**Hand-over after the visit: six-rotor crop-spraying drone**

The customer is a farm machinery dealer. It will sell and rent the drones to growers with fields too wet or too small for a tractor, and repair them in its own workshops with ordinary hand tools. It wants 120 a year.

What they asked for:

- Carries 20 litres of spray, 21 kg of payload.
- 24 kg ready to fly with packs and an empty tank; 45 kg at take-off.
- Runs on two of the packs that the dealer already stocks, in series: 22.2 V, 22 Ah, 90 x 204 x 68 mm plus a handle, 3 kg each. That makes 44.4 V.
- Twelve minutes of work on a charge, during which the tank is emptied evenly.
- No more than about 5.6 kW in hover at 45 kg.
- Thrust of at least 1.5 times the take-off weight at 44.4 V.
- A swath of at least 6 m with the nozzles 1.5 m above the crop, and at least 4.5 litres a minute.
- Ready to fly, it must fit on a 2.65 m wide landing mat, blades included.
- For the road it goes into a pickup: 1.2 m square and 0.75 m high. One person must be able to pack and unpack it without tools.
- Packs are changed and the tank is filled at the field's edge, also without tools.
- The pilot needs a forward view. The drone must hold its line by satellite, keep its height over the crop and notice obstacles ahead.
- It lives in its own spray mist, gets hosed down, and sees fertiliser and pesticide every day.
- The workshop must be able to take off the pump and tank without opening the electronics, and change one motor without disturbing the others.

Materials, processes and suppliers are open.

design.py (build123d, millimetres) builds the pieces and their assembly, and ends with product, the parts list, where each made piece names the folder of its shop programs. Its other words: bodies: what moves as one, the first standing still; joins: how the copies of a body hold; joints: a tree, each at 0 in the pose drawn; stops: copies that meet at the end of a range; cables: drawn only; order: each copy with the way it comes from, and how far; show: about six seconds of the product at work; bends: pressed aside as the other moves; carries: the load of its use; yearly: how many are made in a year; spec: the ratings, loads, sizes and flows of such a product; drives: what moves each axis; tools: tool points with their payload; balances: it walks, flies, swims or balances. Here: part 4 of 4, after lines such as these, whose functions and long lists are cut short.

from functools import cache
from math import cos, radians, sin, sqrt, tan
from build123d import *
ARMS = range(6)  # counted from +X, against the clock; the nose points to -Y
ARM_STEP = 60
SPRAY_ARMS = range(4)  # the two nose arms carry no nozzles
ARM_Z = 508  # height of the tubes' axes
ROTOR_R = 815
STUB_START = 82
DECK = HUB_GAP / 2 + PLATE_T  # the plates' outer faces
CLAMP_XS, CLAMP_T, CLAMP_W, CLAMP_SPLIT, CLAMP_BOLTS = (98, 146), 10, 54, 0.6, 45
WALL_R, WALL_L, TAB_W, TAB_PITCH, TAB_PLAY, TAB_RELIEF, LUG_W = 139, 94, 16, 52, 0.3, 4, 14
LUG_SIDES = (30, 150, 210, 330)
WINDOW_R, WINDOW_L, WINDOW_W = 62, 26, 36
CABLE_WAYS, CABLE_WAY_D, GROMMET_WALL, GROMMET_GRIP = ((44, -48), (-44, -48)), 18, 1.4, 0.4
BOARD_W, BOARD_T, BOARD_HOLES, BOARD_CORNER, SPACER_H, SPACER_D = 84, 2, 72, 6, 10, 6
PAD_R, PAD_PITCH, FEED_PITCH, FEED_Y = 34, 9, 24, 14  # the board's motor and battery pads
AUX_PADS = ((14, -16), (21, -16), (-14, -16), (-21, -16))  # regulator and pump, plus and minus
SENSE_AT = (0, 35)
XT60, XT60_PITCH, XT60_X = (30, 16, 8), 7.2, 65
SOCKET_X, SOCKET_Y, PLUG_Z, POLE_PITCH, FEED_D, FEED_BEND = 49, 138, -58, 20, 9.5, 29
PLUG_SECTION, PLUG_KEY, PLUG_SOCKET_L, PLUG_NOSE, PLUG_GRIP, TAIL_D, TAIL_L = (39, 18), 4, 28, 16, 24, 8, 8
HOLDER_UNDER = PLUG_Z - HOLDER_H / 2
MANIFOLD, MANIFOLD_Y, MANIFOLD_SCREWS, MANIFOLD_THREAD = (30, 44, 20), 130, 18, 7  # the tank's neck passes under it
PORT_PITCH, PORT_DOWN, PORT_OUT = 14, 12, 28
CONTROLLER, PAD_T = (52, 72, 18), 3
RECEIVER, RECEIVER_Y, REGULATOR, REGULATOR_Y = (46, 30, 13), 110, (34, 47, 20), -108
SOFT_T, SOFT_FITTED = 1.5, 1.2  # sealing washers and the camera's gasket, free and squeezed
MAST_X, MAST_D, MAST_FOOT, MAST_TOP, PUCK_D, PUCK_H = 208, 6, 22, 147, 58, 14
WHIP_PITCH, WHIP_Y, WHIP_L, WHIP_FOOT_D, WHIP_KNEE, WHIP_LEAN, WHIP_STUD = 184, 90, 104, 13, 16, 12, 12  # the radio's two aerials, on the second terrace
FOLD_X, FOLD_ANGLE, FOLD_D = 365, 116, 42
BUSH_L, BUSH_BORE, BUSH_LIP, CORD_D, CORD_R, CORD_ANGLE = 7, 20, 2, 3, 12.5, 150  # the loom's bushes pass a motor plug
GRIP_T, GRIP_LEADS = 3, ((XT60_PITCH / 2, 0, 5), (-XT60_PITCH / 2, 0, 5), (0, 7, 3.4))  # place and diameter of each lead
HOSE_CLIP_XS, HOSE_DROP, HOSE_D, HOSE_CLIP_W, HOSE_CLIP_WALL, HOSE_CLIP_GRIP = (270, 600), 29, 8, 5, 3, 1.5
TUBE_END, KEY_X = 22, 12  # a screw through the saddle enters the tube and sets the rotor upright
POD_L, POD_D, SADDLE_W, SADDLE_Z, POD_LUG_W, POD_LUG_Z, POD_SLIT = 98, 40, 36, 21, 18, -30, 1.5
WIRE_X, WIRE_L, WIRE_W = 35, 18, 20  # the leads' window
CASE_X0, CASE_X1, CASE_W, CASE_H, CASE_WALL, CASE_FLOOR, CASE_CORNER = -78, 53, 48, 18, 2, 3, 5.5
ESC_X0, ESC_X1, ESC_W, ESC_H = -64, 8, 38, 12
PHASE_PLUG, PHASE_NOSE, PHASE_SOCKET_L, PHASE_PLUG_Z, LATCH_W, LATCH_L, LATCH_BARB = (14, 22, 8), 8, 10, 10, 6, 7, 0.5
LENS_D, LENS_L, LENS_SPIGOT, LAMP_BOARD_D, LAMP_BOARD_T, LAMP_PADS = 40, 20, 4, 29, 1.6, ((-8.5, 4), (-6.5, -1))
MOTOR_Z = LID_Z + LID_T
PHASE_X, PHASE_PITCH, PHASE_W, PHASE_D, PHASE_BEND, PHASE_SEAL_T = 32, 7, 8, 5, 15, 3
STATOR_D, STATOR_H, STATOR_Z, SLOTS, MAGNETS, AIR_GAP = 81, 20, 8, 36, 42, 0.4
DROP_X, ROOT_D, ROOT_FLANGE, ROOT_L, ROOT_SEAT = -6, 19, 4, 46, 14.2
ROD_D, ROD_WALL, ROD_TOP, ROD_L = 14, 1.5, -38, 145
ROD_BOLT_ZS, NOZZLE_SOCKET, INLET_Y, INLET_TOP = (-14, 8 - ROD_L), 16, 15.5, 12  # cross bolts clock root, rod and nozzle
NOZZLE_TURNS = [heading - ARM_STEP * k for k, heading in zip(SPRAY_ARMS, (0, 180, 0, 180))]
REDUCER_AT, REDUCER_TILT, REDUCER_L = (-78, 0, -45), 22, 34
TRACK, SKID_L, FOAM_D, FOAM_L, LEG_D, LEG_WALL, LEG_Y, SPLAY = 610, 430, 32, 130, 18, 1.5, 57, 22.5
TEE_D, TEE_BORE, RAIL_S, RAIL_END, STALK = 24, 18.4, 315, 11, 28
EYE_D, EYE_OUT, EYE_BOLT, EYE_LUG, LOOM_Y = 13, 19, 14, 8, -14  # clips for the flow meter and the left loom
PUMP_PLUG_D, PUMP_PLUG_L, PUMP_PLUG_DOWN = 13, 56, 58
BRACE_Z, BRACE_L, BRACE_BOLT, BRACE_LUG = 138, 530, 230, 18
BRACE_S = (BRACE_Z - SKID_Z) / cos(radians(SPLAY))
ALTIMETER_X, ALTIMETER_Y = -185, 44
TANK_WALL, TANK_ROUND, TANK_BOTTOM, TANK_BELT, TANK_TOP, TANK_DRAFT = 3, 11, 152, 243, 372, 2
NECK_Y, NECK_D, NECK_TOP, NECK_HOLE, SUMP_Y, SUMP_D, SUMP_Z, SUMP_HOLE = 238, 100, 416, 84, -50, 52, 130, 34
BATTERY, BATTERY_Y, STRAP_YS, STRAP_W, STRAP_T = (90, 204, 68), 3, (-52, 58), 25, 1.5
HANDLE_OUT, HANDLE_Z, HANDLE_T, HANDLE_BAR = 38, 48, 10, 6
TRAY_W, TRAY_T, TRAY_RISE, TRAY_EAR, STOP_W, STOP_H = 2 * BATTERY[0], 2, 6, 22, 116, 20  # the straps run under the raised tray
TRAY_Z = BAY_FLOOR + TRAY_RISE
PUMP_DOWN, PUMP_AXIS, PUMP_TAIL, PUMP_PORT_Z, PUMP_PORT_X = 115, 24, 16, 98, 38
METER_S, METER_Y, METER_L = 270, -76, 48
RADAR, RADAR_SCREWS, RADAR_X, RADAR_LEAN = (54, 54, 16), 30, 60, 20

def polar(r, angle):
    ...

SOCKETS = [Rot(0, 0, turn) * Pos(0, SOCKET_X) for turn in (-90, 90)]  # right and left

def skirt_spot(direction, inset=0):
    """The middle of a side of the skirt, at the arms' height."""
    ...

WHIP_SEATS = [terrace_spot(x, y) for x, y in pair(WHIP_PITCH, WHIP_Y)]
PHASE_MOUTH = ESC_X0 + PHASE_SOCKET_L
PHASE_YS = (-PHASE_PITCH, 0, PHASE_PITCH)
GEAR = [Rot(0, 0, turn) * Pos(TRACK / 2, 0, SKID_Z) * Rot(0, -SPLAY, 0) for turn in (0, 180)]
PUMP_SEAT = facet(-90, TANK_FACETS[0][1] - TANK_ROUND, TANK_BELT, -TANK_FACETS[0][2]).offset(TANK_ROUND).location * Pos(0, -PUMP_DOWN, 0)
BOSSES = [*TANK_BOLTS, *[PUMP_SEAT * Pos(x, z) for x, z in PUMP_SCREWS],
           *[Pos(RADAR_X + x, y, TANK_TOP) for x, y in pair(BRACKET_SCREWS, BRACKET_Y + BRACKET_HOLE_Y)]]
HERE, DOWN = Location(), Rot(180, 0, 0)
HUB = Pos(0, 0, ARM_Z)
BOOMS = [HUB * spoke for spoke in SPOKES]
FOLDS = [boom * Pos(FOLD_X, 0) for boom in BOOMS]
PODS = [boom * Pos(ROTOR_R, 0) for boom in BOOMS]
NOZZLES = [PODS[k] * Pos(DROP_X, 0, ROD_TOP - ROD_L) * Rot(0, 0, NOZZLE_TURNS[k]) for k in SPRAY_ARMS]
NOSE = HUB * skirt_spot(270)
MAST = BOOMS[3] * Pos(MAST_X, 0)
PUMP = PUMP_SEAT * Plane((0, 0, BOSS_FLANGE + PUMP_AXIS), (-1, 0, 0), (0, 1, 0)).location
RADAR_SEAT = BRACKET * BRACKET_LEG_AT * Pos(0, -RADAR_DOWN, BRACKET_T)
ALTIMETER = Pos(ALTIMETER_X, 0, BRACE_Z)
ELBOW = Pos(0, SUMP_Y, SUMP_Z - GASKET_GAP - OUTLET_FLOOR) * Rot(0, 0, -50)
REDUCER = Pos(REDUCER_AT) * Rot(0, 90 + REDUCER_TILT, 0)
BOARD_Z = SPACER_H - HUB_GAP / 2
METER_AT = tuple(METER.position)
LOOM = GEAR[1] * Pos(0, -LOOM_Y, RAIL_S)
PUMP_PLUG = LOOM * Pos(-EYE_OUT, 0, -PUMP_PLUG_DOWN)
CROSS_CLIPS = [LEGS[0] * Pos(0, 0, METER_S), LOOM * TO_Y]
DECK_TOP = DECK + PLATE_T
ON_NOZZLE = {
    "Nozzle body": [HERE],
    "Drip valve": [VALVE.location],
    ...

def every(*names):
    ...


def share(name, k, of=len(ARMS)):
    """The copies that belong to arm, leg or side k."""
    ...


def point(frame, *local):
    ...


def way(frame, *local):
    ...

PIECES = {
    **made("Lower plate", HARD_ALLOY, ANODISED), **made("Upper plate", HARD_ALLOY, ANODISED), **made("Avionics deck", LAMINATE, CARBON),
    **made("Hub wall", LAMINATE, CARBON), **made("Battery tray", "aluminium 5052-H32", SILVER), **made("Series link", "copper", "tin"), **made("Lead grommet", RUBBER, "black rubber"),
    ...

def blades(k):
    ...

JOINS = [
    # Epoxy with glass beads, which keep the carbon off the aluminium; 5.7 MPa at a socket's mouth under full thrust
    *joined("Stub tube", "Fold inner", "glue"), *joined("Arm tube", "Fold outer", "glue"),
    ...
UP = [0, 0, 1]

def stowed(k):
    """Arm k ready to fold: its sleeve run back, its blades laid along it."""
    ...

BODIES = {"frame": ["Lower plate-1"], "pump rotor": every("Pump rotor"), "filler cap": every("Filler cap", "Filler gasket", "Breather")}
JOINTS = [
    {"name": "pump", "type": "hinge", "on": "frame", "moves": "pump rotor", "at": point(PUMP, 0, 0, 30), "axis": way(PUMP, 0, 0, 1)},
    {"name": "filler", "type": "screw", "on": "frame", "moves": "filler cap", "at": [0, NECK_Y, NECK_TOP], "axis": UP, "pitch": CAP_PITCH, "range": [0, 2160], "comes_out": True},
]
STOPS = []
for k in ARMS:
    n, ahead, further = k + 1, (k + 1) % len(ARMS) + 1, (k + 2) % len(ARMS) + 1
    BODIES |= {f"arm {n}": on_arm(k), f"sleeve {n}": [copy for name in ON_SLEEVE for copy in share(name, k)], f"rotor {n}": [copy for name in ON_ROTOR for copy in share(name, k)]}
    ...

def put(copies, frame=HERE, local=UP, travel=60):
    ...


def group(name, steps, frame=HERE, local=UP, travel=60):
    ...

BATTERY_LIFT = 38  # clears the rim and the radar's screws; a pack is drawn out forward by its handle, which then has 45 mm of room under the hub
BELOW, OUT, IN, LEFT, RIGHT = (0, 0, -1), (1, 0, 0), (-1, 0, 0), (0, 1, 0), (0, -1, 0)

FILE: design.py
def hub_steps():
    clamps = [put([copy for k in ARMS for copy in share("Root clamp", k)[half:half + 2]]) for half in (0, 2)]
    dowels = [put(share("Root dowel", half, 2)) for half in (0, 1)]
    sockets = [{"put": every("Series link")}, *[put([copy], socket, LEFT, 15) for copy, socket in zip(every("Battery socket"), SOCKETS)]]
    holder = [{"put": every("Plug holder")}, put(every("Holder insert"), local=BELOW), *group("soldered sockets", sockets, local=BELOW),
              put(every("Holder cover"), local=BELOW), put(every("Cover screw"), local=BELOW)]
    steps = [{"put": every("Lower plate")}, put(every("Leg socket"), local=BELOW), put(every("Socket screw")), put(every("Standoff")), put(every("Standoff screw"), local=BELOW),
             put(every("Way grommet", "Feed grommet")), put(every("Board spacer")), put(every("Spacer screw"), local=BELOW), dowels[0], clamps[0]]
    for k in ARMS:
        steps += group(f"stub {k + 1}", [{"put": share("Stub tube", k)}, put(share("Stub bush", k), BOOMS[k], IN, 20)])
    steps += [clamps[1], dowels[1], put(every("Hub wall"))]
    for n, a in enumerate(LUG_SIDES, 1):
        steps += [put([f"Canopy lug-{n}"], Rot(0, 0, a), IN, 25), put([f"Lug insert-{n}"], skirt_spot(a), travel=20)]
    return steps + [put(every("Upper plate")), put(every("Clamp bolt"), local=BELOW, travel=80), put(every("Clamp nut")),
                    *group("sockets", holder, local=BELOW), put(every("Hose manifold"), local=BELOW), put(every("Manifold screw"), travel=110), put(every("Power board")), put(every("Board screw"))]


def gear_steps(j):
    side, of = GEAR[j], lambda name: share(name, j, len(GEAR))
    steps = [put(of("Leg"), side, BELOW)]
    for bolt, nut in zip(of("Leg bolt"), of("Leg nut")):
        steps += [put([bolt], side, RIGHT, 35), put([nut], side, LEFT, 12)]
    clip = of("Cross clip")  # on the right a leg carries it, on the left the rail
    rail = [{"put": of("Rail")}, *[put(clip, side, LEFT)] * j, put(of("Rail tee")[:1], side, RIGHT), put(of("Rail tee")[1:], side, LEFT)]
    steps += group(f"rail {j + 1}", rail, side, BELOW, RAIL_S + 30) + [put(clip, side, BELOW, METER_S + 30)] * (1 - j)
    steps += [put(of("Eye bolt"), CROSS_CLIPS[j], LEFT, 20), put(of("Eye nut"), CROSS_CLIPS[j], RIGHT, 15), put(of("Brace clamp"), side, BELOW, BRACE_S + 30),
              put(of("Collar bolt"), side, OUT), put(of("Collar nut"), side, IN),
              put(of("Skid tee"), side, BELOW), put(of("Skid"), side, RIGHT, SKID_L), put(of("Tee bolt"), side, OUT), put(of("Tee nut"), side, IN)]
    return steps + [put([of(name)[end]], side, local, FOAM_L + 10) for end, local in enumerate((RIGHT, LEFT)) for name in ("Skid plug", "Skid sleeve")]


def motor_steps(k):
    of = lambda name: share(name, k)
    lower, upper = zip(of("Bearing outer"), of("Bearing inner"))
    bell = [{"put": of("Bell")}, put(of("Motor shaft")), put(of("Magnet ring"), local=BELOW), put(of("Bell shim"), local=BELOW)]
    return [{"put": of("Motor base")}, put(list(upper), local=BELOW), put(of("Bearing spacer") + of("Inner spacer"), local=BELOW), put(list(lower), local=BELOW), put(of("Lead grommet")),
            put(of("Stator")), *group(f"bell {k + 1}", bell), put(of("End washer"), local=BELOW), put(of("End screw"), local=BELOW), put(of("Case lid"), local=BELOW), put(of("Motor screw"), local=BELOW)]


def arm_steps(k):
    boom, of, spray = BOOMS[k], lambda name: share(name, k), lambda name: share(name, k, len(SPRAY_ARMS))
    steps = [put(spray("Stub hose clip"), boom, OUT, 100)] if k in SPRAY_ARMS else []
    sleeve = [{"put": of("Lock sleeve")}, put(of("Sleeve ring"), boom, OUT, 10)]
    inner = [{"put": of("Fold inner")}, put(of("Stub liner"), boom, IN, 70)]
    bolts = lambda name: [put([bolt], local=side) for bolt, side in zip(of(name), (UP, BELOW))]
    steps += [*group(f"fold {k + 1}", inner, boom, OUT, 70), *bolts("Stub bolt"), put(of("Arm clip"), boom, RIGHT), put(of("Clip screw"), boom, RIGHT, 20), put(of("Fold outer"), boom, OUT),
              put(of("Fold pin"), travel=70), put(of("Pin washer"), local=BELOW), put(of("Pin nut"), local=BELOW), *group(f"lock {k + 1}", sleeve, boom, OUT, 80),
              put(of("Arm liner"), boom, OUT, 100), put(of("Arm tube"), boom, OUT), *bolts("Arm bolt"), put(of("Arm bush"), boom, OUT, 20)]
    steps += [put(spray("Arm hose clip"), boom, OUT, 260)] if k in SPRAY_ARMS else []
    steps += [put(of("Motor clamp"), boom, OUT, 90), put(of("Pinch screw"), boom, LEFT), put(of("Controller case")), put(of("Case screw") + of("Key screw")), put(of("Speed controller")),
              # The controller's loom is drawn through to the hub; then its grip and plug go in through the upper plate's opening
              *[{"put": of(name), "path": [[round(20 * v, 3) for v in way(boom, *IN)], [0, 0, 60]]} for name in ("Lead grip", "Motor plug")],
              # With the motor held above the open case, its plug is latched in plain sight; then the lid is set down
              {"put": of("Phase plug"), "path": [[round(10 * v, 3) for v in way(boom, *OUT)], [0, 0, 30]]}, *group(f"motor {k + 1}", motor_steps(k)), put(of("Lid screw")),
              *group(f"lamp {k + 1}", [{"put": of("Lamp lens")}, put(of("Lamp board"), boom, IN)], boom, OUT)]
    if k in SPRAY_ARMS:
        steps += [put(spray("Rod root"), local=BELOW), put(spray("Root screw"), local=BELOW), put(spray("Drop rod"), local=BELOW),
                  put([copy for name in ON_NOZZLE for copy in spray(name)], local=BELOW), put(spray("Hose reducer"), boom, LEFT)]
        steps += [put(spray("Rod bolt"), boom, LEFT, 30), put(spray("Rod nut"), boom, RIGHT, 15), put(spray("Nozzle bolt"), NOZZLES[k], OUT, 30), put(spray("Nozzle nut"), NOZZLES[k], IN, 15)]
    return steps


def tank_steps():
    steps = [{"put": every("Tank")}, put(every("Neck ring")), put(every("Sump ring"), local=BELOW), put(every("Tray boss"), travel=100),
             *[put([copy], place, travel=20) for copy, place in zip(every("Tank boss"), BOSSES)]]
    outlet = [{"put": every("Outlet cap")}, put(every("Outlet gasket")), put(every("Tank strainer")), put(every("Outlet elbow", "Elbow collet"), local=BELOW)]
    radar = [{"put": every("Radar bracket")}, put(every("Obstacle radar"), RADAR_SEAT), put(every("Radar screw"), RADAR_SEAT, BELOW, 15)]
    return steps + [*group("outlet", outlet, local=BELOW), put(every("Pump motor", "Pump head", "Pump rotor", "Pump driver"), PUMP_SEAT), put(every("Pump screw"), PUMP_SEAT),
                    *group("radar", radar), put(every("Bracket screw")), put(every("Battery tray"), travel=100), put(every("Tray screw"), travel=100)]


def propeller_steps(k):
    """It is built aside, since its pivots go in from below."""
    of = lambda name: share(name, k)
    waves, washers = of("Wave washer"), of("Blade washer")
    stack = (waves[:2], washers[:2], blades(k), washers[2:], waves[2:], of("Prop cap"), of("Blade nut"))
    return [*group(f"propeller {k + 1}", [{"put": of("Prop hub")}, put(of("Blade bolt"), local=BELOW), *map(put, stack)]), put(of("Prop screw"))]


def last_steps():
    saddle = [{"put": every("Radar saddle")}, put(every("Height radar"), local=BELOW), put(every("Height radar screw"))]
    canopy = [{"put": every("Canopy")}, put(every("Camera gasket"), NOSE), put(every("Camera", "Camera lamp"), NOSE), put(every("Camera screw"), NOSE, BELOW, 15)]
    for n, seat in enumerate(WHIP_SEATS, 1):
        canopy += [put([f"Whip washer-{n}"], seat, travel=20), put([f"Whip-{n}"], seat, travel=20), put([f"Whip nut-{n}"], seat, BELOW, 15)]
    return [put(every("Brace"), local=OUT, travel=BRACE_L + 20), put(every("Brace bolt")), put(every("Brace nut"), local=BELOW),
            put(["Brace plug-1"], local=OUT), put(["Brace plug-2"], local=IN),
            *group("height radar", saddle, travel=25), put(every("Saddle bolt"), travel=35), put(every("Saddle nut"), local=BELOW),
            *group("tank", tank_steps(), local=RIGHT, travel=600), *[put(share("Tank bolt", j, len(GEAR)), GEAR[j], OUT) for j in range(len(GEAR))],
            put(every("Flow meter"), local=RIGHT), put(every("Pump plug"), GEAR[1], OUT), *group("filler", [{"put": every("Filler cap")}, put(every("Filler gasket"), local=BELOW), put(every("Breather"))], travel=30),
            put(every("Avionics deck")), put(every("Deck screw")), put(every("Damping pad", "Receiver", "Regulator", "Canopy seal")), put(every("Flight controller")),
            *group("canopy", canopy, travel=130), *[put([f"{name}-{n}"], skirt_spot(a), travel=20) for n, a in enumerate(LUG_SIDES, 1) for name in ("Sealing washer", "Canopy screw")],
            put(every("Mast")), put(every("Antenna")),
            *[step for k in ARMS for step in propeller_steps(k)],
            # The straps are passed under the empty tray, and closed over the packs
            *[{"put": [copy], "path": [[0, 0, BATTERY_LIFT], [0, -450, 0]]} for copy in every("Battery")], {"put": every("Battery strap"), "in_place": "tied"},
            *[put([copy], socket, LEFT, 20) for copy, socket in zip(every("Battery plug"), SOCKETS)]]


ORDER = [*hub_steps(), *gear_steps(0), *gear_steps(1), *[put(share("Root boot", k), BOOMS[k], OUT, 200) for k in ARMS],
         put(every("Mast foot"), MAST, OUT, 170), put(every("Mast bolt"), MAST, LEFT, 25), put(every("Mast nut"), MAST, RIGHT, 15),
         *[step for k in ARMS for step in arm_steps(k)], *last_steps()]

# Supply: two like 6S packs of 22 Ah, 44.4 V (50.4 V full), 977 Wh. Each has one keyed anti-spark plug, which fits either socket and is the isolator; a link behind the sockets puts them in series.
# They give 137 A in loaded hover and 363 A at peak (550 A rated), through 250 A / 500 A plugs and 4 AWG leads to the power board. A sortie that empties the tank takes 4,250 W on average: 710 Wh in 10 minutes, 850 in 12.
# The packs carry their own protection; the board fuses pump and regulator at 5 A (58 V, breaking 1 kA), in holders under the deck. A mated pair of motor or pump plugs is one piece here
# 44.4 V rail: each speed controller (23 A in hover, 60 A at peak, a 10 AWG pair with an XT60 plug in the hub), the pump's driver (1.5 A, a sealed plug by the left legs) and the regulator (2 A).
# 12 V 6 A and 5 V 3 A from the regulator feed the flight controller, and through its cables the receiver with its two whips, the camera, the antenna, both radars and the flow meter.
# Each speed controller takes its command from the flight controller, drives its stator by three 10 AWG phase leads on a latched plug, and feeds its tip lamp with 5 V.
# There are no brakes, encoders or stop button: disarming stops the motors.
RED, DARK, HOSE = "#b81c1c rubber", "black rubber", "clear"
X, Y, Z, NX, NY, NZ = OUT, LEFT, (0, 0, 1), IN, RIGHT, BELOW
PAD_Z, PORT_Z, TERMINAL_Z = BOARD_Z + BOARD_T, DECK_TOP + PAD_T + CONTROLLER[2] / 2, SADDLE_Z + CASE_FLOOR + 4
# In stub and fold the three leads lie in a braided sleeve, which is tied to the stub's bush. Folding draws up to 65 mm of it through the outer liner, and its end stays 30 mm behind that;
# a shock cord, cut 250 long, stretches from 325 to 390 and draws it back with about 10 N. The twist round the cord holds 90 mm.
LOOM_D, LOOM_END, LOOM_LEADS = 12, 140, ((2.5, -1.5), (-2.5, -1.5), (0, 2.6))
TWIST_X0, TWIST_X1, TWIST_R, TWIST_TURNS = 535, 795, 10, 4
PACK_LEAD_Z, PORTS_Z = TRAY_Z + TRAY_T + HANDLE_Z, HOLDER_UNDER - PORT_DOWN


def run(frame, *stations, body="frame"):
    return [[body, point(frame, *place), way(frame, *heading)] for place, heading in stations]


def cable(d, finish, *runs):
    return {"d": d, "finish": finish, "through": [station for stations in runs for station in stations]}


def arm_cables(k):
    boom, pod, arm = BOOMS[k], PODS[k], f"arm {k + 1}"
    across, along = (abs(v) for v in polar(1, ARM_STEP * k))
    port = min(CONTROLLER[0] / 2 / across, CONTROLLER[1] / 2 / max(along, 0.1))

    def through_fold(y, z):
        return run(FOLDS[k], ((CLAMP_XS[1] - FOLD_X, y, z), X), ((-1, y, z), X)) + run(FOLDS[k], ((1, y, z), X), ((LOOM_END, y, z), X), body=arm)

    def slack(start):
        """The three leads lie in a loose twist in the outer tube, which pays out as the arm folds."""
        lead = (TWIST_X1 - TWIST_X0) / TWIST_TURNS
        quarters = [(TWIST_X0 + lead * n / 4, TWIST_R * min(1, (min(n, 4 * TWIST_TURNS - n) + 3) / 5), start + 90 * n) for n in range(4 * TWIST_TURNS + 1)]
        return run(boom, *[((x, *polar(r, a)), (lead / radians(360), *polar(r, a + 90))) for x, r, a in quarters], body=arm)

    def into_case(y, z):
        rise = (TERMINAL_Z - z) / 2
        return run(pod, ((TUBE_END - BUSH_L, y, z), X), ((TUBE_END, y, z), X), ((TUBE_END + rise, y, z + rise), Z), ((TUBE_END, y, TERMINAL_Z), NX), ((ESC_X1, y, TERMINAL_Z), NX), body=arm)

    plug_in, plug_out, cables = XT60_X - XT60[0] / 2, XT60_X + XT60[0] / 2, [cable(LOOM_D, DARK, through_fold(0, 0))]
    eye = polar(CORD_R, CORD_ANGLE)
    cables += [cable(2, DARK, run(boom, ((STUB_START + GRIP_T, *eye), X), ((CLAMP_XS[0], *eye), X), ((CLAMP_XS[1], *polar(LOOM_D / 2, CORD_ANGLE)), X))),
               cable(CORD_D, DARK, run(boom, ((FOLD_X + LOOM_END, *polar(LOOM_D / 2 - 1, CORD_ANGLE)), X), ((TWIST_X0, 0, 0), X), ((TWIST_X1 - 5, 0, 0), X),
                                       ((ROTOR_R + TUBE_END - BUSH_L, *eye), X), ((ROTOR_R + TUBE_END, *eye), X), body=arm))]
    for s, colour, (y, z, d), in_loom in zip((1, -1), (RED, DARK), GRIP_LEADS, LOOM_LEADS):
        cables += [cable(d, colour, run(boom, ((PAD_R, s * PAD_PITCH / 2, PAD_Z), Z), ((plug_in, s * XT60_PITCH / 2, 0), X))),
                   cable(d, colour, run(boom, ((plug_out, y, z), X), ((CLAMP_XS[0], y, z), X)), through_fold(*in_loom), slack(270 + 60 * s), into_case(s * 2.7, -3))]
    y, z, d = GRIP_LEADS[2]
    cables.append(cable(d, "#e0e0e0 rubber", run(boom, ((port, 0, PORT_Z), X), ((WINDOW_R - 11, 0, PORT_Z), X), ((WINDOW_R + 4, 0, 26), NZ), ((STUB_START, y, z), X)),
                        through_fold(*LOOM_LEADS[2]), slack(90), into_case(7.2, 3)))
    # The phase leads run the case's length, 80 mm, so that the motor can be held 50 mm above it while they are plugged in
    level = SADDLE_Z + CASE_FLOOR + PHASE_PLUG_Z
    cables += [cable(PHASE_D, colour, run(pod, ((PHASE_MOUTH + PHASE_PLUG[0], y, level), X), ((PHASE_X - PHASE_BEND, y, level), X), ((PHASE_X, y, level + PHASE_BEND), Z),
                                          ((PHASE_X, y, MOTOR_Z + STATOR_Z - 2), Z), body=arm))
               for y, colour in zip(PHASE_YS, (RED, "#d9b318 rubber", "#1c48b0 rubber"))]
    cables += [cable(1.2, colour, run(pod, ((POD_L / 2 + 2.4, y, z), NX), ((POD_L / 2 - 4, y, z), NX), ((WIRE_X + 1, y, 17), Z), ((TUBE_END, y, TERMINAL_Z), NX), ((ESC_X1, y, TERMINAL_Z), NX), body=arm))
               for (y, z), colour in zip(LAMP_PADS, (RED, DARK))]
    return cables


def arm_hoses(k):
    boom, pod, arm = BOOMS[k], PODS[k], f"arm {k + 1}"
    side, rear = (1 if k < 2 else -1), k in (1, 2)
    start = run(HUB, ((side * PORT_OUT, MANIFOLD_Y + (PORT_PITCH if rear else -PORT_PITCH), PORTS_Z), (side, 0, 0)))
    if rear:  # under the battery plug, and up behind it
        start += run(HUB, ((side * 66, 153, PORTS_Z - 4), (side, 0.45, -0.05))) + run(boom, ((208, 0, -80), (1, 0, 0.4)))
    else:  # behind the rear leg and round it
        start += run(HUB, ((side * 88, 112, PORTS_Z), (side, -0.2, 0)), ((side * 160, 62, -66), (side * 0.7, -1, 0.35))) + run(boom, ((MAST_X, 0, -41), (1, -side * 0.3, 0.2)))
    nozzle = NOZZLES[k] * Pos(0, INLET_Y, INLET_TOP)
    outboard = polar(INLET_Y, NOZZLE_TURNS[k] + 90)[0] > ROD_D / 2  # such an inlet is reached round the rod
    round_rod = run(pod, ((DROP_X - 12, -19, -72), (1, -0.1, -0.8)), body=arm) if outboard else []
    return [cable(HOSE_D, HOSE, start, run(boom, ((HOSE_CLIP_XS[0], 0, -HOSE_DROP), X), ((FOLD_X - 45, 6, -36), X)),
                  run(boom, ((FOLD_X + 75, 6, -40), X), ((HOSE_CLIP_XS[1], 0, -HOSE_DROP), X), body=arm), run(pod * REDUCER, ((0, 0, -REDUCER_L / 2), Z), body=arm)),
            cable(6, HOSE, run(pod * REDUCER, ((0, 0, REDUCER_L / 2), Z), body=arm), round_rod, run(nozzle, ((0, 0, 65), NZ), ((0, 0, 0), NZ), body=arm))]


def battery_leads(side):
    """4 AWG. One lead runs from the board to the socket's front pole; the pack's pair leaves its plug outward, and turns down and back under it."""
    colours, out, back = (RED, DARK)[::side], (side, 0, 0), (-side, 0, 0)
    front, lane, grip = SOCKET_Y - POLE_PITCH / 2, side * FEED_PITCH / 2, SOCKET_X + PLUG_SOCKET_L + PLUG_GRIP
    leads = [cable(FEED_D, colours[0], run(HUB, ((lane, FEED_Y, BOARD_Z), NZ), ((lane, FEED_Y + FEED_BEND, BOARD_Z - FEED_BEND), Y), ((lane, front - FEED_BEND, PLUG_Z + 10), (0, 1, -0.2)),
                                           ((side * (SOCKET_X - TAIL_L), front, PLUG_Z), out)))]
    pack_x, pack_y, top = (BATTERY[0] + POLE_PITCH) / 2, BATTERY_Y + BATTERY[1] / 2, ARM_Z + PLUG_Z
    for behind, colour in zip((0, POLE_PITCH), colours):
        upper, lower = front + behind, pack_y + FEED_BEND + behind
        leads.append(cable(FEED_D, colour, run(HERE, ((side * grip, upper, top), out), ((side * (grip + FEED_BEND), (upper + lower) / 2, (top + PACK_LEAD_Z) / 2), (0, 0.1, -1)),
                                               ((side * grip, lower, PACK_LEAD_Z), back), ((side * (pack_x + FEED_BEND), lower, PACK_LEAD_Z), back), ((side * (pack_x - behind), pack_y, PACK_LEAD_Z), NY))))
    return leads


def whip_lead(seat, side):
    """A loose turn lets the canopy be lifted and the lead unplugged."""
    turn = [((side * (58 + x), RECEIVER_Y - 4 + y, DECK + 17 - 2 * n), (-side * y, x, -1.2)) for n in range(5) for x, y in [polar(12, 90 + 90 * n)]]
    return cable(2, DARK, run(HUB * seat, ((0, 0, SOFT_FITTED - WHIP_STUD), NZ)), run(HUB, ((side * 76, 100, DECK + 15), (-side * 0.3, 1, 0.1)), *turn, ((side * RECEIVER[0] / 2, RECEIVER_Y + 6, DECK + 7), (-side, 0, 0))))


def to_controller(side, y, z):
    """From close under the hub, where the packs pass, up a cable way and a window, into the flight controller's flank."""
    x, way_y = CABLE_WAYS[side < 0]
    toward = (-1, 0.6, 0) if side > 0 else (1, -0.6, 0)
    return run(HUB, ((x + z + side * 20, way_y + y - side * 12, -DECK - 10), toward), ((x + z, way_y + y, -DECK + 2), Z), ((x + z, way_y + y, DECK), Z),
               ((side * 43, -26 + y, PORT_Z + z), (-side * 0.3, 1, 0)), ((side * CONTROLLER[0] / 2, -12 + y, PORT_Z + z), (-side, 0, 0)))


def down_left_leg(dy, out=0):
    """From under the hub, down between the left legs and through the clip on their rail."""
    return run(HERE, ((-98, -16 + dy, 466 + out), (-1, 0.6, -0.3))) + run(LOOM, ((out - EYE_OUT, -dy, 90), NZ), ((out - EYE_OUT, -dy, -8), NZ))


def backward(stations):
    return [[body, place, [-v for v in heading]] for body, place, heading in stations[::-1]]


CABLES = [
    *[lead for k in ARMS for lead in arm_cables(k)],
    *[hose for k in SPRAY_ARMS for hose in arm_hoses(k)],
    *battery_leads(1), *battery_leads(-1), *[whip_lead(seat, side) for seat, side in zip(WHIP_SEATS, (-1, 1))],
    # Regulator, receiver, camera, voltage sense
    *[cable(2.5, colour, run(HUB, ((x, y, PAD_Z), Z), ((x + 6, -50, 16), (0.2, -1, 0.6)), ((x + 8, -60, 30), (0, -0.4, 1)), ((x - 7, REGULATOR_Y + REGULATOR[1] / 2, DECK + 11), NY)))
      for (x, y), colour in zip(AUX_PADS[:2], (RED, DARK))],
    cable(4, DARK, run(HUB, ((-8, REGULATOR_Y + REGULATOR[1] / 2, PORT_Z), Y), ((-8, -CONTROLLER[1] / 2, PORT_Z), Y))),
    cable(3, DARK, run(HUB, ((0, RECEIVER_Y - RECEIVER[1] / 2, DECK + 7), NY), ((0, CONTROLLER[1] / 2, PORT_Z), NY))),
    cable(2, DARK, run(HUB, ((*SENSE_AT, PAD_Z), Z), ((14, 58, 14), (0.5, 0.5, 1)), ((19, 60, DECK), Z), ((10, CONTROLLER[1] / 2, PORT_Z), NY))),
    cable(3, DARK, run(NOSE, ((0, 0, SOFT_FITTED), NZ)), run(HUB, ((0, -WALL_R, 0), Y)),  # two loose turns let the canopy be lifted and unplugged
          run(HUB, *[((x, y - 116, n * 2 - 2), (*polar(1, 90 * n + 90), 0.08)) for n in range(9) for x, y in [polar(14, 90 * n)]]),
          run(HUB, ((-8, -80, 17), (-0.7, 1, 0.1)), ((-20, -61, DECK), Z), ((-16, -CONTROLLER[1] / 2, PORT_Z), Y))),
    # Antenna, radars, flow meter
    cable(3, "#b4b4b4 rubber", run(MAST, ((-14, 0, MAST_TOP + 2), NZ), ((-6, 0, 90), NZ), ((-14, 8, 42), (-0.2, 0.5, -1)), ((-18, 23, 0), NZ), ((-50, 34, -42), (-1, 0.2, -0.2))),
          run(HUB, ((-108, -12, -40), (1, -0.3, 0))), to_controller(-1, 4, 0)),
    cable(3, DARK, run(RADAR_SEAT, ((0, -RADAR[1] / 2 - 12, RADAR[2] / 2), NY)),
          run(HERE, ((78, -240, 298), (1, 0.3, 0)), ((135, -165, 312), (0.5, 1, 0.4)), ((144, -84, 372), (-0.2, 0.4, 1)), ((114, -78, 442), (-0.4, 0.1, 1)), ((84, -72, 470), (-1, 0.2, 0))), to_controller(1, -3, 0)),
    cable(2.5, DARK, run(HERE, ((METER_AT[0], METER_AT[1], METER_AT[2] + 12), Z), ((160, -80, 315), (-0.42, 0, 1)), ((126, -78, 405), (-0.42, 0, 1)), ((106, -76, 452), (-0.5, 0, 1)), ((82, -68, 470), (-1, 0.3, 0))), to_controller(1, 3, -3)),
    cable(3, DARK, run(ALTIMETER, ((0, ALTIMETER_Y + RADAR[1] / 2 + 12, 1), Y), ((-8, 104, 30), Z)), run(HERE, ((-186, 30, 240), (0.15, -0.8, 1))), backward(down_left_leg(0, 3.5)), to_controller(-1, 0, 4)),
    # Pump: supply pair and command, from the hub to their plug and from there to the driver
    *[cable(2.5, colour, run(HUB, ((x, y, PAD_Z), Z), ((x - 17, y - 13, 4), (-1, -1, 0)), ((CABLE_WAYS[1][0] - 4, CABLE_WAYS[1][1] + dy, -DECK + 2), NZ), ((-68, -34 + dy, -DECK - 9), (-1, 0.6, 0))),
            down_left_leg(dy), run(PUMP_PLUG, ((0, -dy, PUMP_PLUG_L / 2), NZ)))
      for (x, y), colour, dy in zip(AUX_PADS[2:], (RED, DARK), (-3, 0))],
    cable(2, DARK, backward(to_controller(-1, -5, 0)), down_left_leg(3), run(PUMP_PLUG, ((0, -3, PUMP_PLUG_L / 2), NZ))),
    *[cable(d, colour, run(PUMP_PLUG, ((0, -dy, -PUMP_PLUG_L / 2), NZ)), run(HERE, ((-195, -50 + dy, 180), (0.6, -1, -0.2)), ((-100, -138 + dy, 166 + dy), (1, -0.4, -0.3))),
            run(PUMP, ((20, -dy, -16), NX), ((-28, -10 - dy, 5), Z), ((-28, -13 - dy, 33), Z)))
      for d, colour, dy in ((2.5, RED, -3), (2.5, DARK, 0), (2, DARK, 3))],
    # Hoses: sump to pump, pump to meter, meter to manifold
    cable(HOSE_D, HOSE, run(ELBOW, ((24, 0, -21), X)), run(PUMP, ((-62, 0, 10), (-0.3, 0, 1)), ((-70, 0, PUMP_PORT_Z - 33), Z), ((-PUMP_PORT_X, 0, PUMP_PORT_Z), X))),
    cable(HOSE_D, HOSE, run(PUMP, ((PUMP_PORT_X, 0, PUMP_PORT_Z), X), ((70, -8, PUMP_PORT_Z - 34), NZ)),
          run(HERE, ((-55, -128, 144), (0.3, 1, -0.3)), ((0, -98, 143), X), ((70, -100, 142), (1, 0, 0.2)), ((112, -104, 168), (1, -0.2, 0.9)), ((165, -128, 232), (0.5, 0, 1)), ((METER_AT[0], METER_AT[1] - METER_L / 2, METER_AT[2]), Y))),
    cable(HOSE_D, HOSE, run(HERE, ((METER_AT[0], METER_AT[1] + METER_L / 2, METER_AT[2]), Y), ((181, 60, 258), Y), ((168, 100, 296), (-0.42, 0, 1)), ((126, 110, 392), (-0.7, 0.15, 1))),
          run(HUB, ((88, MANIFOLD_Y - 6, PORTS_Z - 11), (-1, 0.3, 0.25)), ((PORT_OUT, MANIFOLD_Y, PORTS_Z), NX))),
]

TANK_BAR = 0.03  # the tank is vented and bears only the head of its liquid; the pump raises 3 bar in hoses and nozzles
SPIN = {**{f"rotor {k + 1}": 2160 for k in ARMS}, "pump": 2880}
READY = {name: value + SPIN.get(name, 0) for k in ARMS for name, value in stowed(k).items()}

product = {
    "name": "Six-rotor crop sprayer, 20 litres",
    "yearly": 120,
    "pieces": PIECES,
    "bodies": BODIES,
    "joins": JOINS,
    "joints": JOINTS,
    "stops": STOPS,
    "bends": [[f"Arm clip-{(k + 1) % len(ARMS) + 1}", f"Arm tube-{k + 1}"] for k in ARMS],
    # 100 rpm/V on 44.4 V, less the drop at 52 A, gives 4,000 rpm; 4,400 rpm and the 159 N that the structure is sized for need full packs
    # With its cables and a full tank the craft weighs 47.6 kg: hover takes 3.0 N m a rotor until the first 3 litres are sprayed, and 1.7 with the tank dry
    "drives": [*[{"joint": f"rotor {k + 1}", "by": [f"Stator-{k + 1}", f"Magnet ring-{k + 1}"], "rated": 2.8, "peak": 5, "speed": 4000 * 6} for k in ARMS],
               {"joint": "pump", "by": ["Pump motor-1", "Pump rotor-1"], "rated": 0.15, "peak": 0.3, "speed": 3000 * 6}],
    "tools": [{"on": "Tank-1", "at": [0, 0, TANK_BELT], "payload_kg": 21}],
    "balances": True,
    "cables": CABLES,
    "order": ORDER,
    "show": [{"move": SPIN, "seconds": 3, "steady": True, "light": True}, {"move": READY, "seconds": 1.2},
             {"move": {f"fold {k + 1}": FOLD_ANGLE for k in ARMS}, "seconds": 1.4}, {"move": {f"fold {k + 1}": 0 for k in ARMS}, "seconds": 1.2}],
    "carries": [{"on": ["Tank-1"], "newtons": 210}],
    "spec": {"grams": 24000, "volts": 44.4, "watts": 5600, "run_hours": 0.2,  # with both batteries and a dry tank
             "loads": [{"on": "Prop hub-1", "newtons": 159, "way": UP}, {"in": "Tank-1", "bar": TANK_BAR}],
             "flows": [{"of": "water", "bar": TANK_BAR, "in": [0, NECK_Y, NECK_TOP - 10], "out": point(ELBOW, 22, 0, -21), "bore": 6}]},
}
